We make walking and trekking aids and sell them through specialist dealers, who fit each one to its buyer. Older hikers ask for help on long climbs, so we want a powered hip exoskeleton, worn on the waist and thighs, that helps to lift and push back the legs.

1. Volume: 3,000 a year. It is a premium product: cost matters, but less than light weight and comfort.
2. Help: up to 16 N m at each hip, both ways, and 5 N m continuously. It must follow a thigh at 400 degrees a second.
3. Comfort: at full help, no more than 50 N of push on a thigh.
4. Energy: three hours of walking on one charge. The battery stays under 100 Wh, for air travel, and comes out without tools.
5. Safety: with the power off, the legs must swing freely. One press cuts all help.
6. Movement: each thigh 95 degrees forward and 25 back, 30 outward, and 20 inward when the other leg is out of the way.
7. Fit: waists of 820 to 1,060 mm and thighs of 380 to 470 mm. The hip width adjusts by at least 50 mm, without steps or tools, and holds while walking.
8. Size: at most 550 mm wide at its widest setting and 660 mm high. Each hip drive, in its casing, is at most 55 mm thick, so that the arms swing past.
9. Mass: 2.4 kg with the battery.
10. Knocks: 50 N sideways on a thigh cuff, with the leg at the end of its sideways movement, must bend nothing.
11. Weather: showers, dust and mud; no immersion.
12. Service: a dealer can exchange a leg or open a drive with ordinary hand tools.

The designer's answer:

**What the hips and thighs ask for**

The 50 N limit sets the leg's length: 16 N m / 50 N = 320 mm at least. I put the cuff 359 mm below the hip axis, which gives 45 N with the leg straight. The whole is then 592 mm high, up to the battery's pull tab.

The worst load on the back is a stride with one hip driving forward and the other backward, each at 16 N m. The frame between them is then twisted by 16 N m. The worst load on a leg is the 50 N sideways knock.

**Where the torque goes, and how the width is held**

| Choice | Taken | Rejected, and why |
|---|---|---|
| Reaction to the hip torque | Rigid bars from both drives to a bridge at the back | Drives held by the belt alone: 16 N m over its 155 mm high flap is a pair of 103 N forces in soft cloth, so the drive would turn |
| Gearing | One planetary stage, 8:1, inside the stator | The same stage beside the motor: the windings would start at the gears' end, 8.2 mm further out, making 55.7 mm |
| Ratio | 8:1 | 50:1: the rotor's inertia, felt at the leg, grows by (50/8)² = 39 times, against free swinging |
| Width lock | Eccentric lever on a slit collar | Pin and notches: adjustment in steps |

Each bar is a 23 x 11 mm tube with a 1.5 mm wall. Twist gives 16,000 / (2 x 202 x 1.5) = about 26 MPa. Two dowel sleeves, 37 mm apart, pass it from collar to bridge with 432 N each.

The lever pulls its bolt with an estimated 800 N. The collar's rear jaw hinges on a strip at the bottom, so the bar is pressed with 800 x 59.5 / 33 = 1,440 N. Each bar slides 30 mm, and the belt slides on a slot at each drive, so widening doesn't stretch it.

**A drive 47.5 mm thick**

The sun has 15 teeth, the three planets 45 and the fixed ring 105, so the ratio is 1 + 105/15 = 8.

- Peak: 2.1 N m x 8 = 16.8 N m before losses. Losses may be 4.7 %.
- Continuous: 0.8 N m x 8 = 6.4 N m before losses, about 6 after them.
- Speed: 60 W / 0.8 N m = 75 rad/s at 24 V, or 537 degrees a second at the hip. In proportion, an empty pack at 18 V gives about 400 at most: the windings' own voltage drop doesn't shrink with the pack's.
- Planet pins: 16 / (3 x 0.012) = 444 N each. The carrier and a screwed cheek hold both ends.

A 30 x 41 x 5 mm crossed roller bearing carries the arm alone, which keeps the drive flat. A knock tips it with 50 x 0.359 = 18 N m. There is no brake. Polyurethane buffers meet the arm just past 110 degrees forward and 30 back.

**A leg that follows sideways**

A free hinge, 59 mm below the hip axis, lets the leg spread. Inward, the tang stops it at 20 degrees: at 30 the cuff would lie only 262 mm below the hip axis and push with 61 N. The cuff lies 300 mm below its pin and 113 mm inward, or 0.32 m away. At full torque, with the leg straight, it carries 44.6 N x 0.32 m = 14.3 N m across its pin. Its two bushes, with centres 11.75 mm apart, see about 1,220 N each, or 41 MPa on 5 x 6 mm, and 48 MPa with the leg 20 degrees inward; they are rated at 140.

The knock governs the metal above the strut. The arm's 30 x 4 mm blade sees 17 N m / 80 mm³ = 213 MPa. The tang sees 14.2 N m / 41 mm³ = about 350 MPa across its upper row of holes. Both are 7075-T6, which yields near 500.

The hollow strut curves from the side of the hip to the front of the thigh. At the tang's lower end it is 30 x 9.5 mm with 2 mm walls: 12.5 N m / 349 mm³ = 36 MPa. The cuff tilts 15 degrees each way on rubber friction washers.

**Materials and processes at 3,000 a year**

| Pieces | Material | Process, and what it asks |
|---|---|---|
| Rear chassis | 6063-T6 | Extruded, then milled: one constant section with guide and closed keel |
| Side bars | 6063-T6 | Tube, bent on a mandrel at a 60 mm radius |
| Collars, clamp shoes | 6061-T6 | Collars milled; shoes sawn from an extrusion |
| Pod chassis, bar sockets, latch levers | A380 | Die-cast with draft; seats and fitted holes cut afterwards |
| Output arms; tangs | 7075-T6 | Forged and milled; sawn from an extrusion and milled |
| Ring, planets, sun | 42CrMo4, 100Cr6, 16MnCr5 | Ring broached from tempered tube; the others hobbed and hardened |
| Carriers, rotor hubs; gear lids | 7075-T6; 6061-T6 | Turned and milled, each with its bearing or rotor seats in one chucking |
| Struts | PPS-GF40 | Two moulded shells, welded along a winding seam |
| Strut feet, thigh plates, belt supports and clamps | PA6-GF30 | Moulded |
| Covers, inner shells, battery holder; pack shells | PC-ABS; PC-ABS V0 | Moulded; notches lean so that the mould can shut |
| Strap hooks, bar glides | Acetal | Moulded |
| Clamp rings; strut clips | 7075-T6; stainless 304 | Stamped |
| Belt, straps; liner, pads | Fabric; foam | Mostly cut flat; the hip pads are pressed |

Motors, bearings, cells, connectors, buckle, shoulder screws and fasteners are bought.

**Power and wires that cross no leg joint**

Six 18650 cells give 6 x 3.6 V x 2.8 Ah = 60 Wh. Three hours then allow 20 W on average. Both hips at 16 N m and 570 degrees a second, about the speed on a full pack, would take 318 W, or 14.7 A before losses, so the supply is made for 20 A.

Cables run inside the bars and have a rolling loop at the back for the 30 mm of travel. The battery rides on the soft belt, so its lead has a spare turn of 94 mm. Each driver board sits in its own pod, over the rotor's magnet; a second sensor reads the arm's angle at switch-on. One latching button on the right pod cuts both drives.

**Building it, and opening it again**

1. Seal, bearing, clamp ring and carrier go into the pod chassis; then the arm, gears, lid, stator and rotor.
2. Socket and bar follow, then inner shell and plate. The driver is plugged in while the pod is open, and the cover goes on last.
3. The bars slide into the rear chassis, and the collars are screwed on.
4. The rear cover brings the main board. Belt, legs, lumbar plate and battery follow.

A leg comes off with one shoulder screw. A pod cover has three screws, reached from the body side once the belt's two screws at that pod are out.

**Check against the brief**

| Need | Verdict |
|---|---|
| 3,000 a year, premium | Processes suit the volume; not costed |
| 16 N m peak | To be tested: the motor suffices if losses stay under 4.7 %; strength and life of the 0.4 module teeth are still to be worked out |
| 5 N m continuous | About 6 by the motor's rating; heating to be tested |
| 400 degrees a second | To be tested: no margin on an empty pack, so it needs a faster winding or a higher cut-off voltage |
| 50 N on the thigh | Missed with the leg far inward: 45 N when straight, but at 20 degrees inward the cuff is only 302 mm below the hip axis, and 16 N m / 302 mm = 53 N |
| Three hours | To be tested: needs 20 W or less on average |
| Under 100 Wh, tool-free | Met: 60 Wh, lifted out by a tab |
| Free legs, one-press stop | No brake, and one button; drag to be tested |
| Movement | Met: 110 forward (95 asked), 30 back (25), 40 out (30); 20 in (20) only nominally, so the stop's tolerance must lie wholly beyond 20 |
| Waist and thigh | To be tested on wearers: straps laid out for 790 to 1,100 and 370 to 480 mm |
| Hip width | Travel met: 60 mm (50 asked), stepless; hold not shown above 13 N m, where the clamp is too weak to keep the bar flat |
| Size | Met: 492 mm at the widest setting (limit 550), 592 high (660), drives 47.5 thick (55) |
| 2.4 kg | Missed: 0.55 + 2 x (0.73 + 0.13 + 0.066) + 0.35 = 2.75 kg, estimated |
| 50 N knock | Arm and tang hold; the rest of the path, above all hinge stops, bearing and strut weld, to be tested |
| Weather | To be tested: covers shed rain but have no gaskets, so the boards are varnished; against dust and mud, felt seals the arm's bearing and gears |
| Service | Met: a leg and a pod cover come off by undoing screws |

These weak spots stay open:

- The clamp holds the bar flat up to 1,440 N x 9 mm = 13 N m. Between there and 16 N m, the bar may rock slightly. To prevent that takes 16,000 / 9 = 1,780 N, or about 990 N in the bolt, and lever and collar must be reworked for it before release.
- The width must be set with a hand on the bar. A push at the pod, 157 mm in front of it, can jam the slide. Either the bar gets a longer guide, or the buyer agrees to this way of setting it.
- Off the body, the free hinges let the legs swing out a little. The buyer has yet to say whether they need a catch.

**Too hard on the thigh, too heavy on the waist**

The model that follows has no cure for either yet, and the buyer's answers to both questions hold up its release.

- Push: the tang stops at 20 degrees inward, all that the brief asks, but 59 + 300 x cos 20° - 113 x sin 20° = 302 mm still gives 53 N; 20 mm more strut would cure that, yet lay the cuff's lower edge 423 mm below the hip axis, on an average man's kneecap, and even the present cuff's place above the knee must be tried on short thighs. May the push reach 53 N there, or may the peak help fall to about 15 N m?
- Weight: pod chassis and bar sockets die-cast in magnesium would be a third lighter, if strength, cooling and corrosion allow, but that won't save all of the 0.35 kg. May the product weigh more, or may its peak help fall, for smaller drives?

design.py (build123d, millimetres) builds the pieces and their assembly, and ends with product, the parts list, where each made piece names the folder of its shop programs. Its other words: bodies: what moves as one, the first standing still; joins: how the copies of a body hold; joints: a tree, each at 0 in the pose drawn; stops: copies that meet at the end of a range; couples: gears, screws, belts and cables; cables: drawn only; order: each copy with the way it comes from, and how far; show: about six seconds of the product at work; stands: false if it is held, hung or bolted down; mounted: what a wall, door or bench holds; slings: cloth or cord fast to two bodies; yearly: how many are made in a year; spec: the ratings, loads, sizes and flows of such a product; drives: what moves each axis; tools: tool points with their payload; tolerances: datums, sizes and fits that matter, by piece. Part 1 of 4:

FILE: design.py
"""Powered hip exoskeleton: a belt, a rear bridge with two latched width slides, two geared hip drives and two thigh struts."""

from functools import cache
from itertools import pairwise
from math import acos, asin, atan2, cos, degrees, hypot, pi, radians, sin, tan

from build123d import *


# x is the wearer's right, y forward, z up. Sizes are those of the right side; the left one is its mirror image.
DRAFT = 1.5
WALL = 1.6
COVE = WALL / 2  # the radius inside a moulding where its walls meet
SHUT_OFF = 3  # the lean of a notch's flanks, on which a mould's halves shut
PRESS, SLIP = 0.02, 0.03  # a dowel's hole is reamed so much under its size in the piece that holds it, and so much over in the piece that slips on

# Axes
HIP_Z = 403
HINGE_DROP, HINGE_OUT = 59, 10.5  # the abduction pin, below the hip axis and out from the pod's inner face
TILT_AT = (66, 89.5, 44)  # the thigh plate's pin
FLEXION, EXTENSION, ABDUCTION, ADDUCTION, TILT, WIDEN, LATCH_OPEN = 110, 30, 40, 20, 15, 30, 120

# Side bar, about the middle of the rear bridge
BAR_Y, BAR_Z = -157, 473
BAR_H, BAR_T, BAR_WALL, BAR_CORNER = 23, 11, 1.5, 2.5  # a cold-drawn precision tube, within 0.05 outside
BAR_START, BAR_KNEE, BAR_RADIUS, BAR_ANGLE, BAR_LEG, BAR_SEATED = 17, 98, 60, 50, 22, 27
BAR_SCREWS = (6.5, 22.5)  # from the socket's mouth
SPACER_D, SPACER_L = 6, 10  # these screws clamp the tube's inner wall through spacers
STOP_HEAD, STOP_CHANNEL, STOP_Z = 4.5, (8.4, 5.4), -7.5  # a screw's head on the bar runs in a channel of the guide, so that no hole lies where the bar is twisted
GLIDE_HEAD, GLIDE_PLUG, GLIDE_WALL, GLIDE_PRESS, GLIDE_PLAY = 3, 4, 1, 0.09, 0.2  # its play is on each side
GLIDE_TONGUE_W, GLIDE_TONGUE_T, GLIDE_EYE = 7, 1.3, 3.4  # the shank of the bar's stop passes through this eye, and takes the glide along

# Rear bridge: X across, Y forward, Z up
BRIDGE_L, BRIDGE_H, BRIDGE_FRONT, BRIDGE_SEAM, BRIDGE_EDGE, BRIDGE_CROWN = 130, 68, 10, 2, -19, -26
GUIDE_PLAY, GUIDE_WALL, FLANGE = 0.4, 1.8, 1.4
KEEL_Z, KEEL_WALL = -24, 1.6  # a closed cell under the guide carries the hips' twist past the window
PORTS, PORT_D, PORT_DEPTH = ((5.6, 18.5), (5.6, -18.5)), 7.6, 13
COLLAR_SLEEVE, COLLAR_FLOOR, PORT_SEAT = 5, 6, 4  # a dowel sleeve round each collar screw, so far in the collar and in the chassis
GUSSET_SLOPE, PORT_BLEND = 48, 2  # a gusset braces the upper boss on the guide, and the lower one blends into it
WINDOW, RELIEF = (44, 6), (96, 14.4)  # length and lower edge: the cables rise through the window, and the relief leaves the gusset only at both ends
POCKET_TOP, POCKET_FLOOR, POCKET_CORNER, POCKET_BLEND = 31, 4.6, 8, 4  # of both
BRIDGE_SCREWS = ((0, 27.5), (36, -27.5), (-36, -27.5))
MAIN_Y, MAIN_L, MAIN_Z = -14.8, 120, (-22, 30.5)
MAIN_SCREWS = ((55, -16), (-55, -16), (55, 8), (-55, 8))
MAIN_HEADER = (44, 21.9)
BOARD_T = 1.6
COLLAR_W, COLLAR_BACK, COLLAR_FRONT, COLLAR_BLEND, BEZEL_W, BEZEL_H = 21, -18, 12, 3, 1.6, 0.7
COLLAR_WALL, COLLAR_SKIN, COLLAR_PLAY, COLLAR_WELL, COLLAR_SEAL_T = 2, 1.6, 0.1, 7.5, 2
SLIT_Y, SLIT_W, FLEXURE = -3, 2, (-10.5, 1)  # the slit parts the rear jaw from the front one, down to a strip of the bottom wall that bends
SHOE_T, SHOE_CROWN, SHOE_LIP, SHOE_HEEL, SHOE_PLAY = 4, 0.8, 1.2, 2.1, 0.15
LATCH_Z, LATCH_PIN, DRAW_HOLE, DRAW_NUT = 26.5, 3, 4.2, ((5.5, 8), (8, 2))  # the sleeve nut's shank and head
CAM_R, CAM_THROW, CAM_PAST, HEEL = 4, 1.2, 14, 3.5  # the lever's knuckle is an eccentric that shuts so many degrees past centre
LATCH_PAD_H, LATCH_PAD_T, LATCH_PAD_SUNK = 8, 2, 1.2
LEVER_W, LEVER_BELLY, LEVER_WIDEST, LEVER_L, LEVER_T, LEVER_FORK, LEVER_KNUCKLE, LEVER_REST = 14, 15.2, 47, 70.5, 4, 5.8, 4.5, 55
LEVER_WINDOW, LEVER_WINDOW_DROP, LEVER_WINDOW_DRAFT = (4, 15), 49, 2  # the oval's half axes, its middle below the pin, and its draft
LUMBAR_W, LUMBAR_Z, LUMBAR_Y, LUMBAR_T, LUMBAR_PAD = 100, (-33, 52), 14.5, 2, 6  # it squeezes the belt's liner by a quarter

# Bar socket: X down, Y along the bar from the mouth, Z outward
SOCKET_MOUTH, SOCKET_H, SOCKET_FLARE, SOCKET_L, SOCKET_OUT, SOCKET_IN, SOCKET_PARTING = 33, 47, 29, 48.5, 8.5, -10.5, -7.5
SOCKET_RIM, SOCKET_BLEND = 2, 4.5

# Pod: X forward, Y up, Z outward from its inner face, about the hip axis
POD_X, POD_R, POD_BACK, POD_CREASE, POD_PEAK, POD_TOP = 168.5, 45, -99, 45, -75, 94
PLATE_T, FLOOR, INNER_SEAM, OUTER_SEAM, POD_T = 2, 3.6, 8, 15, 47.5
CROWN_R, CROWN_Y, CHAMFER_Z = 185, -3, 42
WEB, LIP, PAD_Z, PAD_SEAT, RIB_T = (12, 14), 17, 21, 19.8, (1.9, 3.4)
NOTCH = (-73.8, 45.8)  # the corner that the socket fills
ARM_SLOT = (216, 404)
PLATE_SCREW_R, PLATE_SCREW_ANGLES = 39, (89, 123, 157, 191)
SUPPORT_SCREWS = ((-64, 70), (-46, 70))  # in a level row, along which the belt slides
POST_D, LIMITER = 6.8, (5, 7, 0.7)  # the chassis's posts stand on the plate; a limiter's shank, flange and flange's thickness
COVER_SCREWS, COVER_ACCESS = ((-47, -4), (-5, 47), (-72, 34)), 6.5  # reached through shell and plate, so that the cover goes on last
SOCKET_SCREWS = ((-87, 54.5), (-87, 85.5))
SOCKET_SLEEVE, SOCKET_SLEEVE_L, SOCKET_SEAT = 6, 8, 3.4  # a dowel sleeve round each, so far in the socket
SOCKET_SLOT = 6.4  # the upper sleeve lies in a slot this long, whose flanks carry the twist
BUFFER_R, BUFFER_D, BUFFER_PEG, BUFFER_SPARE = 37, 10, 7, 1.5
BUTTON_AT, BUTTON_D, INLET_AT, INLET = (40, 23), 8.2, (72, 21.2), (12, 7.6)  # button and battery socket, along the upper wall and out
SENSOR_D, SENSOR_PILOT, SENSOR_T, SENSOR_WAY, GROMMET_R, GROMMET_D = 16, 12, 1.7, 134, 63, 6  # the hip angle sensor fills the plate's middle
BUTTON_LIFT = 0.4  # its 0.5 seal, squeezed

# Drive: one planetary stage inside the stator
MODULE, SUN, PLANET, RING, SHIFT, BACKLASH = 0.4, 15, 45, 105, 0.3, 0.03
RATIO = 1 + RING / SUN
ORBIT = MODULE * (SUN + PLANET) / 2
PLANET_ANGLES = (90, 210, 330)
CROSS_BORE, CROSS_D, CROSS_Z = 30, 41, (10.5, 15.5)
NIP = 0.1  # seat and spigot are so much shorter than the bearing, so that the screws clamp its rings
SEAL_D, SEAL_BORE, SEAL_T = 38.5, 32.1, 1
BOSS_D, BOSS_Z = 55, 8.7  # the lip under the bearing bears the ring screws: 7 kN at their 0.6 N m, 31 MPa of shear
GEAR_D, GEAR_Z, PLANET_W, NEEDLE_D, PLANET_PIN = 54, (16.5, 23.9), 6.8, 7, 4
PLANET_BORE = NEEDLE_D + 0.02  # ground over the cage's size, so that its needles have play on a stock dowel pin, which is m6
RING_PCD, RING_DOWEL, OUTPUT_PCD = 48, 2.5, 20
CHEEK_D, CHEEK_BORE, CHEEK_T, CHEEK_SCREW_R, CHEEK_THREAD, POST_BORE, PLANET_ROOM, THRUST_T = 35, 16.2, 2, 13.2, 7, 20, 19.4, 0.2
ANVIL_HOLE = 6.1  # an anvil backs the sun shaft through the arm while bearing and rotor are pressed on; then the hip magnet shuts the hole
SHAFT_D, SHAFT_FLATS, SHAFT_Z = 5, 4, (11.5, 33.5)
LID_Z = (25.9, 28.1, 28.8)  # its flange, its bearing's shoulder (0.2 clear, so that the screws can't load the bearings), its top
LID_ROOM, LID_ROOF = (15.4, 36), (26.2, 27.4)  # over the carrier's cheek
LID_HUB_Z = GEAR_Z[1] + 0.5  # the hub's face stands clear of the thrust washers, which orbit under it
STATOR_D, STACK_Z, ROTOR_D, ROTOR_BORE = 73, (17.5, 25.5), 79, 76.6
HUB_Z, HUB_WEB, HUB_HOLES = (28.2, 34.7), (29.2, 30.5, 31.2), (46, 20)
STANDOFF_L, DRIVER_D, DRIVER_TURN, DRIVER_PLUGS = 22, 60, 50, 30
PLUG_R, DRIVER_SCREWS, LEAD_CLIP_R = 29, ((12, 43), (-12, 43), (0, 55.5)), 44
CAN_X, SIGNAL_X, SIGNAL_Y = 4.1, -4.6, 44  # the mouths of the CAN lead's socket, with four pins, and of the hip sensor's, with three

# Output arm and abduction hinge
ARM_Z, ARM_HUB, ARM_W, ARM_TAPER, ARM_FLARE = (4.2, 8.2), 33, 30, 30, 1.2  # the blade bears 35 N m sideways, or 100 N at the cuff
KNUCKLE_D, KNUCKLE_L, FORK_GAP, FORK_ROOT, HINGE_PIN, BUSH_D, BUSH_FLANGE = 14, 35, 18, 5.5, 5, 7, 1
HINGE_PLAY = 0.25  # along the pin, between the bushes' flanges and the fork
NUT_FLATS, NUT_DEPTH = 7.1, 5  # the fork takes a shoulder screw 5 x 30, M4 x 5, with a head of 9 x 4
TANG_Z, TANG_L, TANG_SHOULDER = (-5.5, -2), 50, (8, 11.5)
FLUTE_X, FLUTE_DROPS, FLUTE_DEPTH = (2, 9), ((8.5, 13), (19.5, 34.5), (41.5, 48)), 0.6  # in the tang's inner face, between the rows of screws
CLIP_DROPS, CLIP_PITCH, CLIP_H, CLIP_T, CLIP_LEG, CLIP_BEND = (16, 38), 16, 8, 1.2, 5, 2.5
STRUT_SLEEVE, STRUT_DOWEL = 5, 4  # the screws clamp through sleeves; a dowel under each clip carries the moment
SLEEVE_HOLE, DOWEL_HOLE, PLUG_GLUE = 5.1, 4.03, 0.15  # cut through shell, plug and shell in one pass

# Strut: level sections (z, x, y, twist, width, thickness), from the tang down to the foot
STRUT_W, STRUT_WALL, STRUT_CORNER, STRUT_PULL = 30, 2, 3, -10
STRUT_HEAD = [(332.5, 181.75, 0, 0, STRUT_W, 9.5), (293.5, 181.75, 0, 0, STRUT_W, 9.5)]
STRUT_ROWS = [(288, 180.5, 0, 0, STRUT_W, 12), (255, 180.5, 1, 0, 30, 12), (222, 180, 3.5, 1, 30, 12), (190, 179, 10, 4, 30.5, 11.5), (162, 176, 19, 10, 32, 10.5),
              (140, 172, 30.5, 20, 34.5, 10), (118, 165, 44.5, 35, 38, 9.5), (96, 154, 59.5, 50, 41, 9), (76, 140.5, 72, 63, 44, 8.5), (56, 123, 79.7, 70, 47, 8.5)]
FOOT_T, FOOT_RUN, FOOT_EARS, FOOT_PIN, FOOT_PIN_PITCH = 4.2, 13, (9, 13), 3, 20
STRUT_PEGS, STRUT_PEG = (3, 7, 10), 2.2  # the sections of the sweep at which pegs line the shells up
TILT_PIN, TILT_EYE, TILT_WASHER, TILT_SQUEEZE = 4, 4.1, 1, 0.2  # rubber washers keep the cuff as it is tilted

# Cuff, about the tilt pin
THIGH_R, THIGH_T, THIGH_H, THIGH_GAP, THIGH_CORNER = 65, 2.5, 88, 6.5, 12
THIGH_END, THIGH_SLOT, THIGH_SLOT_H = 53.5, (35.5, 42.5), 71  # degrees round the plate
STRAP_H, STRAP_T, LOOP_X, LOOP_W, LOOP_BACK = 66, 1.5, 4.3, 130, -118.5
HOOK_BAR, HOOK_H = (-58, -50), 70.6
HOOK_T, HOOK_BAR_D, HOOK_EYE, HOOK_FIN = 1.6, 3.1, (1, 6), (4, 9)  # the eye's edges before the bar's middle; the fin's width behind it, at its ends and between them
CLAW_H, CLAW_ROOT, CLAW_LIP, CLAW_DRAFT = 10, -38.5, 38, 0.5  # a claw at each end; its lip curls so many degrees past a half turn
CLAW_TAPER, KNEE_SWELL = 0.4, 0.7  # the wall is so much thicker at a claw's root and at the hook's knee
BEAD_D, BEAD_H, TAPE_H, TAPE_T = 3.5, 2.2, 50, 1
BINDING_H, BINDING_T, PATCH_T, PATCH_Z = 3.5, 0.5, 0.5, (-29.5, -5.5)

# Belt
BELT_X, BELT_BACK, BELT_CORNER, BELT_T, LINER_T, HIP_PAD_T = 162, BAR_Y + BRIDGE_FRONT, 120, 1.5, 4, 5
BELT_TOP, BELT_BOTTOM, WING_BOTTOM, FLAP_BOTTOM, LINER_BOTTOM, WING_END = 538, 452, 488, 383, 370, 42
HIP_PAD_AT, HIP_PAD_D = (7, 407), 70
WEBBING_W, WEBBING_T, WEBBING_Z = 38, 1.5, 513
LADDER_X, ANCHOR_X, BUCKLE_BAR = -25.5, 29.5, 3.1
BELT_CLAMP, BELT_CLAMP_T, BELT_CLAMP_BOSS, BELT_CLAMP_FLOOR, BELT_PLAY = (-74, -36, 459, 487), 2, 10.4, 1.5, 0.3
BELT_SLOT, BELT_SLIDE = 11.4, (-82, 2)  # the slot for the clamp's bosses, and the ends of the webbing sewn round it
SUPPORT_AXIS, SUPPORT_PROFILE = (81, -58), ((88.6, 490), (84.8, 515), (72, 538))

# Battery: X along the belt, Y up from its bottom, Z outward
PACK_AT, PACK_TURN = (162.7, 86, 478), 33
PACK_L, PACK_H, PACK_T, PACK_CORNER, PACK_WALL = 74, 96, 39, 7, 1.6
PACK_INNER_CORNER, PACK_DRAFT = 4.5, 0.7
RAIL_H, RAILS = 1.2, ((-1, 3), (1, 5.6))  # the front rail is wider, so that the pack goes in one way only
CELL_D, CELL_L, CELL_SHOULDER, CELL_PITCH, CELL_Y, CELL_PAD_T = 18.4, 65, 63.8, 18.7, 12.5, 1
PACK_SCREWS = [(x, y) for y in (4.4, PACK_H - 4.4) for x in (29, -29)]
HOLDER_Y, HOLDER_BAND, HOLDER_PLAY, HOLDER_WALL = (-8, 66), 18, 0.3, 1.6
TAB_X, TAB_W, TAB_Y, TAB_T = -12, 25, (86, 114), 1.5
PACK_RIM, PACK_LIP, PACK_SEAL = 2.1, (1, 1.4), 0.1  # the wall along the seam, the inner shell's tongue, and the sealant round it
MAGNET_X, MAGNET_D, MAGNET_GAP = 17, 12, 0.2  # the pair pulls 11 N on a pack of 3.3 N
LEAD_HOLE, LEAD_D, LEAD_LOOP = 4.8, 3.4, (14, 70, 15)  # a twin of 2 x 2.5 mm2; the middle and radius of its spare turn over the pod
HOLDER_SCREWS, DRAINS = [(x, y) for x in (-9, 14) for y in (24, 50)], [(x, z) for x in (-18, 18) for z in (-13, 13)]


def polar(r, angle):
    return r * cos(radians(angle)), r * sin(radians(angle))


def tangent_angle(x, y, way):
    """Where a straight wall from (x, y) meets the pod's round end."""
    return degrees(atan2(y, x) + way * acos(POD_R / hypot(x, y)))


LOWER_WALL, UPPER_WALL = tangent_angle(POD_BACK, POD_CREASE, 1), tangent_angle(POD_PEAK, POD_TOP, -1)
PLATE_SCREWS = [polar(PLATE_SCREW_R, a) for a in PLATE_SCREW_ANGLES]
RING_SCREWS = [polar(RING_PCD / 2, a) for a in range(0, 360, 60)]
RING_DOWELS = [polar(RING_PCD / 2, a) for a in (90, 270)]
RING_HOLES = RING_SCREWS + [polar(RING_PCD / 2, a) for a in (30, 150, 210, 330)]  # four more lighten the ring gear
OUTPUT_SCREWS = [polar(OUTPUT_PCD / 2, a) for a in range(0, 360, 60)]
PLANET_PINS = [polar(ORBIT, a) for a in PLANET_ANGLES]
CHEEK_SCREWS = [polar(CHEEK_SCREW_R, a + 60) for a in PLANET_ANGLES]
BOSS_TOP = CROSS_Z[1] - NIP
DRIVER_Z = BOSS_TOP + STANDOFF_L
STANDOFFS = [tuple(Vector(*at).rotate(Axis.Z, DRIVER_TURN))[:2] for at in DRIVER_SCREWS]
GROMMET_AT = polar(GROMMET_R, SENSOR_WAY)
CLIP_SCREWS = [(way * CLIP_PITCH / 2, -drop) for drop in CLIP_DROPS for way in (1, -1)]
STRUT_DOWELS = [(0, -drop) for drop in CLIP_DROPS]
HUB_WINDOWS = [polar(HUB_HOLES[0] / 2, a) for a in range(0, 360, 60)]
BUFFER_LEAD = degrees(asin((ARM_W + BUFFER_D) / 2 / BUFFER_R)) + BUFFER_SPARE
BUFFERS = [polar(BUFFER_R, a) for a in (270 - EXTENSION - BUFFER_LEAD, 270 + FLEXION + BUFFER_LEAD)]
CELLS = [((k - 2.5) * CELL_PITCH / 2, (-1) ** k * CELL_PITCH * sin(pi / 3) / 2) for k in range(6)]
TANG_KNUCKLE, CLIP_HALF, STRUT_FACE = FORK_GAP - 2 * BUSH_FLANGE - HINGE_PLAY, STRUT_W / 2 + 0.1, TANG_Z[1] + STRUT_HEAD[0][5]
PLUG_W, PLUG_T, PLUG_L = STRUT_W - 2 * STRUT_WALL - 0.4, STRUT_HEAD[0][5] - 2 * (STRUT_WALL + PLUG_GLUE), TANG_L - TANG_SHOULDER[1]
PLUG_HOLES, PLUG_HOLE_D = [(0, -sum(CLIP_DROPS) / 2)], 12
GUIDE_BACK = BAR_T / 2 + GUIDE_PLAY + GUIDE_WALL
STOP_OUT, STOP_IN = BRIDGE_L / 2 - WIDEN - STOP_HEAD / 2, BAR_START - GLIDE_HEAD - 1.5
GLIDE_EYE_AT = STOP_OUT - BAR_START
PASSAGE = (-BAR_T / 2 - 0.4, BAR_T / 2 + COLLAR_PLAY, BAR_H / 2 + 0.15)  # the collar's rear and front face round the bar, and its half height
SHOE_Y = -BAR_T / 2 - SHOE_PLAY
LATCH_PAD_Y, CAM_SHUT = COLLAR_BACK + LATCH_PAD_SUNK - LATCH_PAD_T, CAM_R + polar(CAM_THROW, CAM_PAST)[0]
COLLAR_X, LATCH_Y = (BRIDGE_L + COLLAR_W) / 2, LATCH_PAD_Y - CAM_SHUT
DRAW_NUT_Y = COLLAR_FRONT - DRAW_NUT[1][1] - 0.2
THIGH_Y, THIGH_MID = -THIGH_GAP - THIGH_R, THIGH_R - THIGH_T / 2

# The frames that the pieces are drawn in
HEADING, OUTWARD = Vector(*polar(1, BAR_ANGLE)), Vector(*polar(1, BAR_ANGLE - 90))
MOUTH = Vector(BAR_KNEE, BAR_RADIUS) + OUTWARD * BAR_RADIUS + HEADING * BAR_LEG
BRIDGE = Pos(0, BAR_Y, BAR_Z)
SOCKET = BRIDGE * Plane(MOUTH, (0, 0, -1), OUTWARD).location
POD = Plane((POD_X, 0, HIP_Z), (0, 1, 0), (1, 0, 0)).location
HINGE = POD * Pos(0, -HINGE_DROP, HINGE_OUT)
LATCH = BRIDGE * Pos(COLLAR_X, LATCH_Y, LATCH_Z)
CUFF = Pos(*TILT_AT)
STRUT = Plane((POD_X + HINGE_OUT, 0, HIP_Z - HINGE_DROP), polar(1, STRUT_PULL + 90), polar(1, STRUT_PULL)).location
PACK = Plane(PACK_AT, polar(1, PACK_TURN + 90), polar(1, PACK_TURN)).location
BUS_PLACES = [Pos(-way * MAIN_HEADER[0], MAIN_HEADER[1], BOARD_T) * Rot(0, 0, -90 * way) for way in (1, -1)]
POWER_SOCKET, PHASE_SOCKET = [Pos(0, 0, BOARD_T) * Rot(0, 0, way * DRIVER_PLUGS) * Pos(0, PLUG_R, 0) for way in (1, -1)]
CAN_SOCKET, SIGNAL_SOCKET = [Pos(x, SIGNAL_Y, BOARD_T) for x in (CAN_X, SIGNAL_X)]
SEAT = Plane(SOCKET.inverse() * POD * Pos(0, 0, OUTER_SEAM))


# ---------------------------------------------------------------- plain shapes

def block(x0, x1, y0, y1, z0, z1):
    return Solid.make_box(x1 - x0, y1 - y0, z1 - z0, Plane(origin=(x0, y0, z0)))


def rod(d, start, end, draft=0):
    """A round bar, d across at its start, that narrows by the draft."""
    way = Vector(end) - Vector(start)
    base = Plane(origin=start, z_dir=way)
    return Solid.make_cone(d / 2, d / 2 - way.length * tan(radians(draft)), way.length, base) if draft else Solid.make_cylinder(d / 2, way.length, base)


def posts(places, d, z0, z1, draft=0):
    return [rod(d, (x, y, z0), (x, y, z1), draft) for x, y in places]


def prism(sketch, z0, z1, draft=0, plane=Plane.XY):
    """A sketch laid at z0 on the plane and raised to z1; it narrows by the draft."""
    with BuildPart() as part:
        for face in sketch.faces():
            face = face if face.normal_at().Z * (z1 - z0) > 0 else -face
            extrude(plane.offset(z0).location * face, abs(z1 - z0), taper=draft)
    return part.part


def outline(*corners):
    """A face through corners (x, y) or, rounded, (x, y, radius)."""
    with BuildSketch() as sketch:
        turn = sum(a[0] * b[1] - a[1] * b[0] for a, b in pairwise(corners + corners[:1]))
        Polygon(*[c[:2] for c in corners][::1 if turn > 0 else -1], align=None)
        for corner in (c for c in corners if len(c) > 2):
            fillet(sketch.vertices().sort_by_distance(corner[:2])[0], corner[2])
    return sketch.sketch


def panel(x0, x1, y0, y1, radius):
    return outline(*[(x, y, radius) for x, y in ((x0, y0), (x1, y0), (x1, y1), (x0, y1))])


def turned(*profile):
    """A round piece about Z through (diameter, z)."""
    with BuildPart() as part:
        revolve(Plane.XZ * outline(*[(d / 2, z) for d, z in profile]).face(), Axis.Z)
    return part.part


def sleeve(bore, d, z0, z1):
    return turned((bore, z0), (d, z0), (d, z1), (bore, z1))


def oval(length, width, at=(0, 0)):
    with BuildSketch() as sketch, Locations(at):
        SlotOverall(length, width)
    return sketch.sketch


def sleeve_seat(d, depth):
    """A reamed blind hole for a dowel sleeve, down from z = 0, with the drill's point under it."""
    drill, floor = d - 0.2, -depth - 0.6
    return turned((0, 0), (d, 0), (d, -depth - 0.1), (drill, -depth - 0.1), (drill, floor), (0, floor - 0.3 * drill))


def facet(start, end, inward, slope):
    """The plane through an edge that rises toward inward at a slope; its normal points out of the piece."""
    rise = Vector(*polar(cos(radians(slope)), inward), sin(radians(slope)))
    normal = (Vector(end) - Vector(start)).cross(rise)
    return Plane(origin=start, z_dir=normal if normal.Z > 0 else -normal)


def room(dome, wall):
    """The hollow of a moulded dome, rounded with half the wall where its faces meet."""
    with BuildPart() as hollow:
        add(dome(1.5 * wall))
        offset(amount=wall / 2, kind=Kind.ARC)
    return hollow.part


def left(piece):
    with BuildPart() as part:
        add(piece.mirror(Plane.YZ))
    return part.part


def gear_outline(teeth, shift, tip, root, backlash):
    """Involute teeth of 20 degrees, the first on +X; tip and root in modules from the shifted pitch circle."""
    pitch, involute = MODULE * teeth / 2, lambda a: tan(a) - a
    base, top, bottom = pitch * cos(radians(20)), pitch + MODULE * (shift + tip), pitch + MODULE * (shift - root)
    thick = MODULE * (pi / 2 + 2 * shift * tan(radians(20))) - backlash
    half = lambda r: degrees(thick / 2 / pitch + involute(radians(20)) - involute(acos(min(base / r, 1))))
    radii, step = (max(base, bottom), (max(base, bottom) + top) / 2, top), 360 / teeth
    edges = []
    for at in (k * step for k in range(teeth)):
        for way in (-1, 1):
            edges.append(Edge.make_three_point_arc(*[polar(r, at + way * half(r)) for r in radii]))
            if bottom < base:
                edges.append(Edge.make_line(polar(bottom, at + way * half(base)), polar(base, at + way * half(base))))
        edges.append(Edge.make_three_point_arc(*[polar(top, at + way * half(top)) for way in (-1, 0, 1)]))
        edges.append(Edge.make_three_point_arc(*[polar(bottom, at + a) for a in (half(bottom), step / 2, step - half(bottom))]))
    return Face(Wire(edges))


def course(pulleys, aside=0):
    """The straights and arcs of a band led round pulleys (x, y, r), shifted to its right by aside; r is positive for a left turn and 0 for an end."""
    runs = []
    for (x0, y0, r0), (x1, y1, r1) in pairwise(pulleys):
        right = Vector(*polar(1, degrees(atan2(y1 - y0, x1 - x0) - asin((r1 - r0) / hypot(x1 - x0, y1 - y0))) - 90))
        runs.append((Vector(x0, y0) + right * (r0 + aside), Vector(x1, y1) + right * (r1 + aside)))
    edges = [Edge.make_line(*runs[0])]
    for (a, b), (c, d) in pairwise(runs):
        edges += [Edge.make_tangent_arc(b, b - a, c), Edge.make_line(c, d)]
    return edges


def run_out(pulley, angle, run=2):
    """An end of a course that leaves a pulley at an angle about it, or with a negative run comes onto it there."""
    x, y, r = pulley
    end = Vector(x, y) + Vector(*polar(abs(r), angle)) + Vector(*polar(run * r / abs(r), angle + 90))
    return end.X, end.Y, 0


def cloth(pulleys, aside, thickness, keep):
    """Cloth that stands on a course, from aside to aside + thickness on its right, cut square to what lies in keep."""
    box = keep.bounding_box()
    sheet = Shell.extrude(Wire(course(pulleys, aside + thickness)).translate((0, 0, box.min.Z - 1)), (0, 0, box.size.Z + 2))
    return Solid.thicken(Shell([face for part in sheet.intersect(keep) for face in part.faces()]), thickness)


def layer(z0, z1):
    return block(-300, 300, -300, 300, z0, z1)


# ---------------------------------------------------------------- rear bridge

def on_gusset(z, grow=0):
    """A point of the gusset's back, which is a tangent of the upper boss."""
    slope, (port_y, port_z) = radians(GUSSET_SLOPE), PORTS[0]
    return port_y + (z - port_z) / tan(slope) - (PORT_D / 2 + grow) / sin(slope), z


def guide_section():
    """Across the bridge: a tube for the bars with a channel for their stops, a closed keel, two flanges with lips, two braced bosses for the collars."""
    half_t, half_h, back, top, (port_y, port_z) = BAR_T / 2 + GUIDE_PLAY, BAR_H / 2 + GUIDE_PLAY, BRIDGE_FRONT - FLANGE, BRIDGE_H / 2, PORTS[0]
    foot, roof, port_back = half_h - BAR_CORNER, half_h + GUIDE_WALL, port_y - PORT_D / 2
    with BuildSketch() as section:
        add(outline((port_y - 1, foot), (7.2, foot), (7.2, port_z - 2), (BRIDGE_FRONT, port_z - 2, 0.8), (BRIDGE_FRONT, top, 2.5), (BRIDGE_SEAM, top),
                    (BRIDGE_SEAM, top - FLANGE), (back, top - FLANGE, 1), (back, port_z + 1), (port_y - 1, port_z + 1)))
        with Locations(PORTS[0]):
            Circle(PORT_D / 2)
        mirror(about=Plane.XZ)
        inside, floor = KEEL_WALL - GUIDE_BACK, KEEL_Z + KEEL_WALL
        add(outline((-GUIDE_BACK, -8), (-GUIDE_BACK, KEEL_Z, 3), (BRIDGE_FRONT, KEEL_Z), (BRIDGE_FRONT, -port_z), (port_back + 1, -port_z), (port_back + 1, floor, 0.6), (inside, floor, 1.4), (inside, -8)))
        add(outline(on_gusset(half_h), on_gusset(port_z + polar(PORT_D / 2, GUSSET_SLOPE)[0]), PORTS[0], (port_y, half_h)))
        add(outline((-2, -half_h), (-2, -roof), (port_back, -roof, PORT_BLEND), (port_back, -port_z), PORTS[1], (port_y, -half_h)))
        RectangleRounded(2 * GUIDE_BACK, 2 * roof, BAR_CORNER + GUIDE_WALL)
        reach, half = STOP_CHANNEL[0], STOP_CHANNEL[1] / 2
        add(panel(0, reach + FLANGE, -half - FLANGE, half + FLANGE, 1.8))
        RectangleRounded(2 * half_t, 2 * half_h, BAR_CORNER, mode=Mode.SUBTRACT)
        add(panel(0, reach, -half, half, 0.5), mode=Mode.SUBTRACT)
    return section.sketch


def chassis_pocket(length, low):
    return panel(-length / 2, length / 2, low, POCKET_TOP, POCKET_CORNER)


def make_rear_chassis():
    with BuildPart() as part:
        add(prism(guide_section(), -BRIDGE_L / 2, BRIDGE_L / 2, plane=Plane.YZ))
        for sizes in (RELIEF, WINDOW):
            with BuildPart(mode=Mode.SUBTRACT) as pocket:
                add(prism(chassis_pocket(*sizes), -POCKET_FLOOR, 10, plane=Plane.XZ))
                fillet(pocket.faces().sort_by(Axis.Y)[-1].edges(), POCKET_BLEND)
        add([rod(3.4, (x, BRIDGE_FRONT - FLANGE - 1, z), (x, BRIDGE_FRONT + 1, z)) for x, z in BRIDGE_SCREWS], mode=Mode.SUBTRACT)
        add([rod(3, (x, GUIDE_BACK, STOP_Z), (x, 0, STOP_Z)) for x in (STOP_IN, -STOP_IN)], mode=Mode.SUBTRACT)
        for end in (Plane((way * BRIDGE_L / 2, y, z), z_dir=(way, 0, 0)).location for way in (1, -1) for y, z in PORTS):
            add([end * sleeve_seat(COLLAR_SLEEVE, PORT_SEAT), end * rod(3, (0, 0, 0), (0, 0, -PORT_DEPTH))], mode=Mode.SUBTRACT)
    return part.part


@cache
def rear_dome(wall):
    """The cover's crowned body, or with a wall the room in it: a scoop along the lower edge, a bevel at each upper corner."""
    half_l, half_h, rise = BRIDGE_L / 2 - 0.3 - wall, BRIDGE_H / 2, BRIDGE_EDGE - BRIDGE_CROWN
    crown = (half_h ** 2 + rise ** 2) / (2 * rise)
    with BuildPart() as dome:
        add(prism(panel(-half_l, half_l, wall - half_h, half_h - wall, 3 - wall), -BRIDGE_SEAM - bool(wall), 30, 1, Plane.XZ))
        add(rod(2 * (crown - wall), (-80, BRIDGE_CROWN + crown, 0), (80, BRIDGE_CROWN + crown, 0)), mode=Mode.INTERSECT)
        if not wall:
            fillet(dome.faces().sort_by(Axis.Y)[0].edges(), 2)
        with Locations(Pos(0, BRIDGE_EDGE - 3.3, -25) * Rot(36, 0, 0) * Pos(0, -560, 0)):
            Cylinder(560 + wall, 60, rotation=(0, 0, -90), mode=Mode.SUBTRACT)
        with Locations(Pos(0, BRIDGE_EDGE - 0.5, half_h - 1) * Rot(-42, 0, 0) * Pos(0, 1000, 0)):
            Cylinder(1000 - wall, 200, rotation=(0, 0, 90), mode=Mode.INTERSECT)
    return dome.part


def guide_notch():
    back, gusset = -GUIDE_BACK - 0.4, [on_gusset(z, 0.4) for z in (14.5, PORTS[0][1] + 3.5)]
    return prism(outline((3, KEEL_Z - 0.3 - (3 - back) * tan(radians(SHUT_OFF))), (back, KEEL_Z - 0.3, 2), (back, 14.2, 2), *gusset), -BRIDGE_L, BRIDGE_L, plane=Plane.YZ)


def make_rear_cover():
    back, board = BRIDGE_FRONT - FLANGE, MAIN_Y - BOARD_T
    with BuildPart() as bosses:
        add([rod(5.8, (x, back, z), (x, BRIDGE_CROWN, z), -0.5) for x, z in BRIDGE_SCREWS])
        add([rod(4.8, (x, board, z), (x, BRIDGE_CROWN, z), -1) for x, z in MAIN_SCREWS])
        add(rear_dome(WALL / 2) + block(-60, 60, 0, 10, -32, 32), mode=Mode.INTERSECT)
    with BuildPart() as part:
        add(rear_dome(0))
        add(room(rear_dome, WALL), mode=Mode.SUBTRACT)
        add(guide_notch(), mode=Mode.SUBTRACT)
        add(bosses.part)
        add([rod(2.4, (x, back, z), (x, back - 11, z), 0.5) for x, z in BRIDGE_SCREWS], mode=Mode.SUBTRACT)
        add([rod(1.8, (x, board, z), (x, board - 5.5, z), 0.5) for x, z in MAIN_SCREWS], mode=Mode.SUBTRACT)
    return part.part


def collar_outline():
    return panel(COLLAR_BACK, COLLAR_FRONT, -BRIDGE_H / 2, BRIDGE_H / 2, COLLAR_BLEND + 0.4)


def collar_passage(grow=0):
    """The bar's way through the collar."""
    back, front, half = PASSAGE
    return panel(back - grow, front + grow, -half - grow, half + grow, BAR_CORNER + grow)


def collar_pocket():
    """Milled from the inner face: the rear jaw is a beam that is deepest behind the shoe."""
    top, boss, (port_y, port_z) = BRIDGE_H / 2 - COLLAR_WALL, COLLAR_WELL / 2 + 1.5, PORTS[0]
    half = [(SHOE_Y - SHOE_T, 3), (COLLAR_BACK + 4, 20, 6), (COLLAR_BACK + 4, top, 3.2), (COLLAR_FRONT - 5, top, 3.2), (COLLAR_FRONT - 5, port_z + boss, 3.2), (port_y - boss, port_z + boss, 3)]
    return outline(*half, *[(y, -z, *r) for y, z, *r in half[::-1]])


def collar_slit():
    """Down through top wall and skin, and along the flexure."""
    level = COLLAR_WALL - BRIDGE_H / 2 + SLIT_W / 2
    return [(SLIT_Y, BRIDGE_H / 2 + SLIT_W), (SLIT_Y, level)], [(y, level) for y in FLEXURE]


def pad_groove():
    """Keeps the latch's pad from turning."""
    half = LATCH_PAD_H / 2 + 0.3
    return outline(*[(y, LATCH_Z + z) for y, z in ((COLLAR_BACK - 2, -half), (COLLAR_BACK + LATCH_PAD_SUNK, -half), (COLLAR_BACK + LATCH_PAD_SUNK, half), (COLLAR_BACK - 2, half))])


@cache
def make_right_collar():
    """A slit clamp, drawn unsprung. Two dowel sleeves in its front jaw pass the bar's twist on to the chassis."""
    half_w, (shank, head) = COLLAR_W / 2, DRAW_NUT
    with BuildSketch() as slit:
        for start, end in collar_slit():
            SlotCenterPoint((Vector(start) + Vector(end)) / 2, end, SLIT_W)
    with BuildPart() as part:
        add(prism(collar_outline(), -half_w, half_w, plane=Plane.YZ))
        fillet(part.faces().sort_by(Axis.X)[-1].edges(), COLLAR_BLEND)
        add(prism(collar_passage(BEZEL_W), half_w, half_w + BEZEL_H, plane=Plane.YZ))
        add([prism(sketch, -half_w, COLLAR_W, plane=Plane.YZ) for sketch in (collar_passage(), pad_groove(), slit.sketch)], mode=Mode.SUBTRACT)
        add(prism(collar_pocket(), -half_w, half_w - COLLAR_SKIN, plane=Plane.YZ), mode=Mode.SUBTRACT)
        add([rod(d, (0, y0, LATCH_Z), (0, y1, LATCH_Z)) for d, y0, y1 in ((DRAW_HOLE, COLLAR_BACK, 0), (shank[0] + 0.1, 0, COLLAR_FRONT), (head[0] + 0.2, DRAW_NUT_Y, COLLAR_FRONT))], mode=Mode.SUBTRACT)
        for y, z in PORTS:
            add([rod(COLLAR_WELL, (COLLAR_W, y, z), (COLLAR_FLOOR - half_w, y, z)), rod(COLLAR_SLEEVE, (0, y, z), (-half_w, y, z))], mode=Mode.SUBTRACT)
    return part.part


def make_left_collar():
    return left(make_right_collar())


def make_collar_seal():
    """Closed-cell foam in the pocket's mouth: rain that comes in at the slit stays out of the bridge, and runs off at the slit's foot."""
    with BuildPart() as part:
        with BuildSketch():
            add(collar_pocket())
            RectangleRounded(BAR_T + COLLAR_PLAY, BAR_H + COLLAR_PLAY, BAR_CORNER, mode=Mode.SUBTRACT)
        extrude(amount=COLLAR_SEAL_T)
    return part.part


SHOE_L = COLLAR_W - COLLAR_SKIN - COLLAR_SEAL_T - 0.4


def shoe_section():
    """Its crowned back rocks on the rear jaw, so that it presses on both edges of the bar; two lips keep it on the bar, and two heels on the jaw."""
    half, back, tip = PASSAGE[2], SHOE_Y - SHOE_T, SHOE_Y + BAR_CORNER
    side = [(SHOE_Y, half, BAR_CORNER - 0.3), (tip, half), (tip, half + SHOE_LIP, 0.4), (back - SHOE_HEEL, half + SHOE_LIP, 0.4), (back + SHOE_CROWN, 4)]
    with BuildSketch() as section:
        add(outline(*side, *[(y, -z, *r) for y, z, *r in side[::-1]]))
        with BuildLine():
            crown = ThreePointArc(side[-1], (back, 0), (side[-1][0], -side[-1][1]))
            Line(crown @ 1, crown @ 0)
        make_face()
    return section.sketch


def make_clamp_shoe():
    with BuildPart() as part:
        add(prism(shoe_section(), -SHOE_L / 2, SHOE_L / 2, plane=Plane.YZ))
    return part.part


def lever_line():
    """The inner face of the lever's blade: it arches over the collar, rests on it and turns out again for the finger."""
    reach = COLLAR_BACK - LATCH_Y
    return Edge.make_spline([(0.4, 0), (0, -22), (reach, -LEVER_REST), (reach - 3, -LEVER_L - 1)], [(0, -1), (0, -1), (0, -1), (-0.35, -0.94)])


CAM_MIDDLE = polar(CAM_THROW, CAM_PAST)


def lever_blade():
    with BuildSketch() as blade:
        with BuildLine():
            inner, outer = add(lever_line()).edge(), add(lever_line().translate((-LEVER_T, 0))).edge()
            Line(inner @ 0, outer @ 0)
            Line(inner @ 1, outer @ 1)
        make_face()
    return blade.sketch


def lever_window(grow=0):
    """It widens toward the collar, so that the die's core draws out of it."""
    with BuildPart() as window:
        for y in (-8, 8):
            with BuildSketch(Plane.XZ.offset(-y)), Locations((0, -LEVER_WINDOW_DROP)):
                Ellipse(*[half + grow + y * tan(radians(LEVER_WINDOW_DRAFT)) for half in LEVER_WINDOW])
        loft(ruled=True)
    return window.part


def make_latch_lever(drilled=True):
    """The eccentric draws the bolt by 0.9, half to close the play and half to spring the jaws: 800 N in the bolt, 1440 N on the bar, and 20 to 25 N at the tip to shut or open it."""
    half, belly, heel = LEVER_W / 2, LEVER_BELLY / 2, tuple(Vector(CAM_SHUT, HEEL).rotate(Axis.Z, LATCH_OPEN))[:2]  # the heel meets the pad when the lever is open
    with BuildSketch() as side:
        add(lever_blade())
        with BuildLine():
            cam = CenterArc(CAM_MIDDLE, CAM_R, -60, 163)
            Polyline(cam @ 1, heel, (heel[0] + 0.2, 0), (-3, -6), (-0.5, -6), cam @ 0)
        make_face()
    with BuildSketch() as face:
        with BuildLine():
            Polyline((-half, -18), (-half, 6), (half, 6), (half, -18))
            tip = EllipticalCenterArc((0, -LEVER_WIDEST), belly, LEVER_L - LEVER_WIDEST, start_angle=180, arc_size=180)
            for way, end in ((-1, 0), (1, 1)):
                Spline((way * half, -18), tip @ end, tangents=((0, -1), (0, -1)))
        make_face()
        add(panel(-LEVER_FORK / 2, LEVER_FORK / 2, -7, 10, 2.5), mode=Mode.SUBTRACT)
    with BuildPart() as part:
        add(prism(side.sketch, -belly - 1, belly + 1, plane=Plane.YZ))
        add(prism(face.sketch, -8, 8, plane=Plane.XZ), mode=Mode.INTERSECT)
        add(lever_window(), mode=Mode.SUBTRACT)
        level, lean = CAM_MIDDLE[0], 8 * tan(radians(1))  # the knuckle's cheeks have draft
        for x, way in ((half, -1), (-half, 1), (LEVER_FORK / 2, 1), (-LEVER_FORK / 2, -1)):
            add(prism(outline((x, level), (x + way * lean, level - 8), (x - way, level - 8), (x - way, level + 8), (x + way * lean, level + 8)), -LEVER_KNUCKLE, 8), mode=Mode.SUBTRACT)
        if drilled:
            add(rod(LATCH_PIN, (-half, 0, 0), (half, 0, 0)), mode=Mode.SUBTRACT)
    return part.part


def make_latch_pad():
    """A hard seat for the eccentric."""
    with BuildPart() as part:
        with BuildSketch():
            Rectangle(LEVER_W, LATCH_PAD_H)
        extrude(amount=LATCH_PAD_T)
        add(posts([(0, 0)], DRAW_HOLE, 0, LATCH_PAD_T), mode=Mode.SUBTRACT)
    return part.part


def make_side_bar():
    knee, end = (BAR_KNEE, BAR_RADIUS, BAR_RADIUS), MOUTH + HEADING * BAR_SEATED
    with BuildPart() as part:
        with BuildSketch(Plane.YZ.offset(BAR_START)):
            RectangleRounded(BAR_T, BAR_H, BAR_CORNER)
            RectangleRounded(BAR_T - 2 * BAR_WALL, BAR_H - 2 * BAR_WALL, BAR_CORNER - BAR_WALL, mode=Mode.SUBTRACT)
        sweep(path=Wire(course([(BAR_START, 0, 0), knee, (end.X, end.Y, 0)])))
        add([rod(4.2, MOUTH + HEADING * at - OUTWARD * BAR_T, MOUTH + HEADING * at + OUTWARD * BAR_T) for at in BAR_SCREWS], mode=Mode.SUBTRACT)
        add([rod(SPACER_D + 0.1, MOUTH + HEADING * at, MOUTH + HEADING * at + OUTWARD * BAR_T) for at in BAR_SCREWS], mode=Mode.SUBTRACT)
        add(rod(2.5, (STOP_OUT, 0, 0), (STOP_OUT, BAR_T, 0)), mode=Mode.SUBTRACT)
    return part.part


def glide_bore():
    half_t, half_h = BAR_T / 2 - BAR_WALL - GLIDE_WALL, BAR_H / 2 - BAR_WALL - GLIDE_WALL
    return prism(panel(-half_t, half_t, -half_h, half_h, 1), GLIDE_PLUG, -GLIDE_HEAD, -1)


def glide_eye():
    return rod(GLIDE_EYE, (BAR_T / 2 - BAR_WALL - GLIDE_TONGUE_T, 0, GLIDE_EYE_AT), (50, 0, GLIDE_EYE_AT), -1)


def make_bar_glide():
    """In the bar's inner end: it runs in the guide, so that the bar can't cock in the collar, and keeps the cables off the sawn edge."""
    section = lambda grow, r: panel(-BAR_T / 2 - grow, BAR_T / 2 + grow, -BAR_H / 2 - grow, BAR_H / 2 + grow, r)
    inside, half = BAR_T / 2 - BAR_WALL, GLIDE_TONGUE_W / 2
    with BuildPart() as part:
        add(prism(section(GUIDE_PLAY - GLIDE_PLAY, BAR_CORNER + 0.1), 0, -GLIDE_HEAD, 0.5))
        add(prism(section(GLIDE_PRESS / 2 - BAR_WALL, BAR_CORNER - BAR_WALL + 0.2), 0, GLIDE_PLUG))
        chamfer(part.faces().sort_by(Axis.Z)[-1].edges(), 0.3)
        add(prism(panel(inside - GLIDE_TONGUE_T, inside, -half, half, 0.4), 0, GLIDE_EYE_AT + half, 0.5))
        chamfer(part.faces().sort_by(Axis.Z)[-1].edges(), 0.2)
        add([glide_bore(), glide_eye()], mode=Mode.SUBTRACT)
    return part.part

def lumbar_bosses(wall):
    return [rod(9.6 - 2 * wall, (x, LUMBAR_Y + LUMBAR_T * bool(wall), z), (x, BRIDGE_FRONT + wall, z), 2) for x, z in BRIDGE_SCREWS]


def make_lumbar_plate():
    """Clamps the belt's back to the bridge; the upper boss passes through the belt."""
    with BuildPart() as part:
        add(prism(panel(-LUMBAR_W / 2, LUMBAR_W / 2, *LUMBAR_Z, 8), -LUMBAR_Y - LUMBAR_T, -LUMBAR_Y, 3, Plane.XZ))
        add([prism(panel(x - 6, x + 6, -17, 12, 5), -LUMBAR_Y - LUMBAR_T, -LUMBAR_Y, -3, Plane.XZ) for x in (-35, -15, 15, 35)], mode=Mode.SUBTRACT)  # vents
        add(lumbar_bosses(0))
        add(lumbar_bosses(1.5), mode=Mode.SUBTRACT)
        add([rod(3.2, (x, 0, z), (x, LUMBAR_Y, z)) for x, z in BRIDGE_SCREWS], mode=Mode.SUBTRACT)
    return part.part


def make_lumbar_pad():
    with BuildPart() as part:
        extrude(panel(-LUMBAR_W / 2, LUMBAR_W / 2, *LUMBAR_Z, 8), LUMBAR_PAD)
    return part.part


def main_outline():
    with BuildSketch() as sketch:
        add(panel(-MAIN_L / 2, MAIN_L / 2, *MAIN_Z, 2))
        with Locations((0, MAIN_Z[1])):
            RectangleRounded(10, 16, 2, mode=Mode.SUBTRACT)
    return sketch.sketch


def socket_pegs():
    """Holes for the pegs of a Micro-Fit 3.0 socket, five pins wide."""
    return posts([(3.85, -4.6), (-3.85, -4.6)], 3, -BOARD_T, 0)


def make_main_board():
    with BuildPart() as part:
        extrude(main_outline(), BOARD_T)
        add(posts(MAIN_SCREWS, 2.4, 0, BOARD_T), mode=Mode.SUBTRACT)
        add([place * peg for place in BUS_PLACES for peg in socket_pegs()], mode=Mode.SUBTRACT)
    return part.part


# ---------------------------------------------------------------- pod

def socket_bore():
    """The bar's pocket, and the cables' way on to the seat."""
    across = Plane.XZ.reverse()
    half_h, half_t = BAR_H / 2 + 0.1, BAR_T / 2 + 0.08  # epoxy fills the play
    with BuildPart() as bore:
        add(prism(panel(-half_h, half_h, -half_t, half_t, BAR_CORNER), BAR_SEATED, -SOCKET_RIM - 1, -0.5, across))
        add(prism(panel(-11, 11, -4.3, 4.3, 1.5), BAR_SEATED, SOCKET_L - 2, 1.5, across))
    return bore.part


def socket_pockets():
    """Cored from the side toward the belt."""
    pockets = [prism(outline((13.5, 12, 1.5), (13.5, 30.5, 1.5), (21.6, 30.5, 1.5), (17.6, 12, 1.5)), SOCKET_IN, 4.5, 1.5), *posts([(20, 35.5)], 3.4, SOCKET_IN, -1.5, 2)]
    return pockets + [pocket.mirror(Plane.YZ) for pocket in pockets]


def make_bar_socket(cast=False):
    mouth, high = SOCKET_MOUTH / 2, SOCKET_H / 2
    plan = outline((-mouth, 0, 3.5), (mouth, 0, 3.5), (high, SOCKET_FLARE, 6), (high, SOCKET_L), (-high, SOCKET_L), (-high, SOCKET_FLARE, 6))
    with BuildPart() as part:
        add([prism(plan, SOCKET_PARTING, z, DRAFT) for z in (SOCKET_OUT, SOCKET_IN)])
        rims = [edge for face in part.faces().filter_by(Plane.XY) for edge in face.edges() if edge.center().Y < SOCKET_L - 1]
        fillet(rims, 2)
        add(prism(panel(2 - mouth, mouth - 2, SOCKET_PARTING, -SOCKET_PARTING, 3.5), 1, -SOCKET_RIM, 3, Plane.XZ.reverse()))
        split(bisect_by=SEAT, keep=Keep.BOTTOM)
        corner = SEAT.location * Pos(POD_BACK - 3, BAR_Z - HIP_Z, 0.2) * Rot(0, -9, 0)  # the blend of its corners runs out along the seat
        add(corner * prism(panel(-high - 0.1, high + 0.1, -80, 0, SOCKET_BLEND), -50, 50, plane=Plane.YZ), mode=Mode.INTERSECT)
        add([socket_bore(), *socket_pockets(), prism(panel(-11, 11, 32.5, 45, 1), SOCKET_OUT, 0, 2)], mode=Mode.SUBTRACT)
        add(posts([(0, y) for y in BAR_SCREWS], 8.2, SOCKET_OUT, 0, 2), mode=Mode.SUBTRACT)
        if not cast:
            add(posts([(0, y) for y in BAR_SCREWS], 4, SOCKET_IN, 0), mode=Mode.SUBTRACT)
            add([SEAT.location * hole for hole in posts(SOCKET_SCREWS, 4, 0, -18)], mode=Mode.SUBTRACT)
            add([SEAT.location * Pos(x, y) * sleeve_seat(SOCKET_SLEEVE, SOCKET_SEAT) for x, y in SOCKET_SCREWS], mode=Mode.SUBTRACT)
    return part.part


@cache
def pod_outline(inset=0, notched=False):
    with BuildSketch() as sketch:
        with BuildLine():
            ends = CenterArc((0, 0), POD_R, LOWER_WALL, 360 + UPPER_WALL - LOWER_WALL)
            FilletPolyline(ends @ 1, (POD_PEAK, POD_TOP), (POD_BACK, POD_TOP), (POD_BACK, POD_CREASE), ends @ 0, radius=4.5)
        make_face()
        if inset:
            offset(amount=-inset)
        if notched:
            add(panel(-130, NOTCH[0] + inset, NOTCH[1] - inset, 130, 1 + inset), mode=Mode.SUBTRACT)
    return sketch.sketch


def teardrop(r):
    """The pod's round end and its two straight walls, run on to where they meet."""
    middle, half = (LOWER_WALL + UPPER_WALL) / 2, (LOWER_WALL - UPPER_WALL) / 2
    with BuildSketch() as sketch:
        with BuildLine():
            ends = CenterArc((0, 0), r, LOWER_WALL, 360 - 2 * half)
            Polyline(ends @ 1, polar(r / cos(radians(half)), middle), ends @ 0)
        make_face()
    return sketch.face()


@cache
def pod_dome(wall):
    """The cover's body, or with a wall the room in it: a crown, a chamfer round the motor and four facets up the neck."""
    crease, lower, upper = Vector(POD_BACK, POD_CREASE, 20.5), Vector(*polar(POD_R, LOWER_WALL), 41), Vector(*polar(POD_R, UPPER_WALL), 39)
    bevel = Vector(*polar(-3, LOWER_WALL), 5)
    facets = [facet(crease, lower, LOWER_WALL + 180, 60), facet(crease + bevel, lower + bevel, LOWER_WALL + 180, 20),
              facet(crease + (0, 0, 1), (POD_BACK, 85, 23.5), 0, 23), facet((POD_PEAK, POD_TOP, 21.5), upper, UPPER_WALL + 180, 40)]
    shoulder = POD_R + CHAMFER_Z - 0.7 - wall * 1.4
    with BuildPart() as dome:
        add(prism(pod_outline(wall), OUTER_SEAM - bool(wall) * 0.01, POD_T + 1, DRAFT))
        add(rod(2 * (CROWN_R - wall), (-110, CROWN_Y, POD_T - CROWN_R), (60, CROWN_Y, POD_T - CROWN_R)), mode=Mode.INTERSECT)
        loft([Pos(0, 0, z) * teardrop(shoulder - z) for z in (10, POD_T + 2)], ruled=True, mode=Mode.INTERSECT)
        for plane in facets:
            split(bisect_by=plane.offset(-wall), keep=Keep.BOTTOM)
    return dome.part


def upper_wall(along, z):
    """A place on the outside of the cover's upper wall; its Z points out."""
    point = Vector(*polar(POD_R - (z - OUTER_SEAM) * tan(radians(DRAFT)), UPPER_WALL), z) + Vector(*polar(along, UPPER_WALL + 90))
    return Plane(point, polar(1, UPPER_WALL + 90), (*polar(1, UPPER_WALL), tan(radians(DRAFT)))).location


@cache
def pod_cover():
    with BuildPart() as bosses:
        add(posts(COVER_SCREWS, 5.8, WEB[1], POD_T, -0.5))
        add(pod_dome(WALL / 2) + layer(WEB[1], OUTER_SEAM + 1), mode=Mode.INTERSECT)
    with BuildPart() as part:
        add(pod_dome(0))
        add(room(pod_dome, WALL), mode=Mode.SUBTRACT)
        add(bosses.part)
        add(posts(COVER_SCREWS, 2.4, WEB[1], WEB[1] + 12, 0.5), mode=Mode.SUBTRACT)
    return part.part


def inlet_notch(out=0.5):
    """Open to the rim, so that the battery socket slides in with its lead on."""
    half, top, rim = INLET[0] / 2 + 0.05, INLET[1] / 2, OUTER_SEAM - INLET_AT[1] - 1
    mouth = half + (top - rim) * tan(radians(SHUT_OFF))
    return upper_wall(*INLET_AT) * prism(outline((-half, top), (half, top), (mouth, rim), (-mouth, rim)), -WALL - 0.5, out)


def make_right_pod_cover(drilled=True):
    with BuildPart() as part:
        add(pod_cover())
        add(inlet_notch(), mode=Mode.SUBTRACT)
        if drilled:
            add(upper_wall(*BUTTON_AT) * rod(BUTTON_D, (0, 0, -WALL - 0.1), (0, 0, 1)), mode=Mode.SUBTRACT)
    return part.part


def make_left_pod_cover():
    return left(pod_cover())


def arm_slot():
    with BuildPart() as slot:
        revolve(Plane.XZ.rotated((0, 0, ARM_SLOT[0])) * outline((30, 0), (50, 0), (50, WEB[0] + 2.2), (POD_R - 4, WEB[0]), (30, WEB[0])).face(), Axis.Z, ARM_SLOT[1] - ARM_SLOT[0])
    return slot.part


def neck_ribs():
    """Braces from the drive's boss over the screw posts to the socket's pad; they keep clear of the inner shell."""
    (first, upper, lower, last), (rear, front) = PLATE_SCREWS, SUPPORT_SCREWS
    feet, (low, high) = [polar(BOSS_D / 2 + 0.4, a) for a in PLATE_SCREW_ANGLES], [(NOTCH[0] + 0.8, y) for _, y in SOCKET_SCREWS]
    light = (*pairwise(feet), (feet[3], last), *pairwise((lower, low, rear, front)), (front, (Vector(lower) + Vector(low)) / 2))
    heavy = ((feet[0], first), (feet[2], lower), *pairwise((feet[1], upper, front, high)),)
    with BuildPart() as ribs:
        for start, end in light + heavy:
            with BuildSketch(mode=Mode.PRIVATE) as rib:
                SlotCenterPoint((Vector(start) + Vector(end)) / 2, end, RIB_T[(start, end) in heavy])
            add(prism(rib.sketch, WEB[0], FLOOR + 0.4, 2))
        add(prism(pod_outline(WALL + 0.5, True), INNER_SEAM + 0.3, FLOOR, 2) + prism(pod_outline(0.8, True), INNER_SEAM + 0.3, WEB[0]), mode=Mode.INTERSECT)
    return ribs.part


def sleeve_slot():
    """It points at the lower sleeve's hole, so that both sleeves go in however their distance scatters."""
    with BuildSketch() as slot, Locations(SOCKET_SCREWS[1]):
        SlotOverall(SOCKET_SLOT, SOCKET_SLEEVE, rotation=90)
    return slot.sketch


@cache
def make_right_pod_chassis(stock=0):
    """The band between the two seams; inside it a web, the drive's boss and a pad for the socket. stock: what the casting has on its seats."""
    with BuildPart() as part:
        add(prism(pod_outline(0, True), OUTER_SEAM, INNER_SEAM, DRAFT))
        add(prism(pod_outline(WALL + 0.1), OUTER_SEAM, LIP, 3))
        add(prism(pod_outline(WALL + 0.3), OUTER_SEAM, PAD_Z, 3) & prism(outline((-110, 30), (-90, 41), (-69, 41), (-69, 110), (-110, 110)), OUTER_SEAM, PAD_Z, 3) & pod_dome(WALL + 0.25))
        add(prism(pod_outline(WALL + 0.1, True), INNER_SEAM, WEB[0], 3), mode=Mode.SUBTRACT)
        add(prism(pod_outline(3.3) - panel(-130, -68.5, 40.5, 130, 3), LIP, WEB[1], 3), mode=Mode.SUBTRACT)
        add(arm_slot(), mode=Mode.SUBTRACT)
        add(prism(panel(-95, -60, BAR_Z - HIP_Z - 10, BAR_Z - HIP_Z + 10, 2), PAD_Z, OUTER_SEAM, 3), mode=Mode.SUBTRACT)  # the cables' way
        add(posts([(0, 0)], BOSS_D, WEB[0], BOSS_Z, 3) + posts([(0, 0)], BOSS_D, WEB[0], BOSS_TOP + stock, 3))
        add(posts(PLATE_SCREWS + list(SUPPORT_SCREWS), POST_D, WEB[0], PLATE_T, 2) + posts(BUFFERS, BUFFER_PEG + 0.2, WEB[0], FLOOR + 1, 1.5))
        add(posts(STANDOFFS, 7.4, WEB[1], BOSS_TOP + stock, 3) + posts(STANDOFFS, 6.4, WEB[0], FLOOR + 0.4, 2))
        add([neck_ribs(), *posts(BUFFERS, BUFFER_D + 2, WEB[1], WEB[1] + 1.2, 10)])
        add(posts(COVER_SCREWS, 3.2, WEB[0], WEB[1], 3) + posts(SOCKET_SCREWS, 4.4, OUTER_SEAM, PAD_Z, -3) + posts(SOCKET_SCREWS, 8, PAD_SEAT, PAD_Z, -5), mode=Mode.SUBTRACT)
        add(posts([GROMMET_AT], GROMMET_D, WEB[0], WEB[1], -3), mode=Mode.SUBTRACT)
        if stock:
            add(posts([(0, 0)], CROSS_D - 3.3, BOSS_Z, 20, -3), mode=Mode.SUBTRACT)
        else:
            add(posts([(0, 0)], CROSS_D, CROSS_Z[0], 20) + posts([(0, 0)], SEAL_D, 0, 20), mode=Mode.SUBTRACT)
            add([*posts(STANDOFFS, 3, 0, 20), *posts(SOCKET_SCREWS[:1], SOCKET_SLEEVE, OUTER_SEAM, PAD_Z), prism(sleeve_slot(), OUTER_SEAM, PAD_Z)], mode=Mode.SUBTRACT)
            add(posts(RING_SCREWS, 2.5, 0, 20) + posts(RING_DOWELS, RING_DOWEL - PRESS, 0, 20) + posts(PLATE_SCREWS + list(SUPPORT_SCREWS), 3, 0, WEB[1]), mode=Mode.SUBTRACT)
    return part.part


def make_left_pod_chassis():
    return left(make_right_pod_chassis())


def shell_slot(reach=2 * POD_R):
    """The arm's slot goes on through the inner shell's wall, and its ends lean."""
    start, end = ARM_SLOT
    return prism(outline((0, 0), *[polar(reach, start + (end - start) * k / 4) for k in range(5)]), INNER_SEAM, FLOOR, SHUT_OFF)
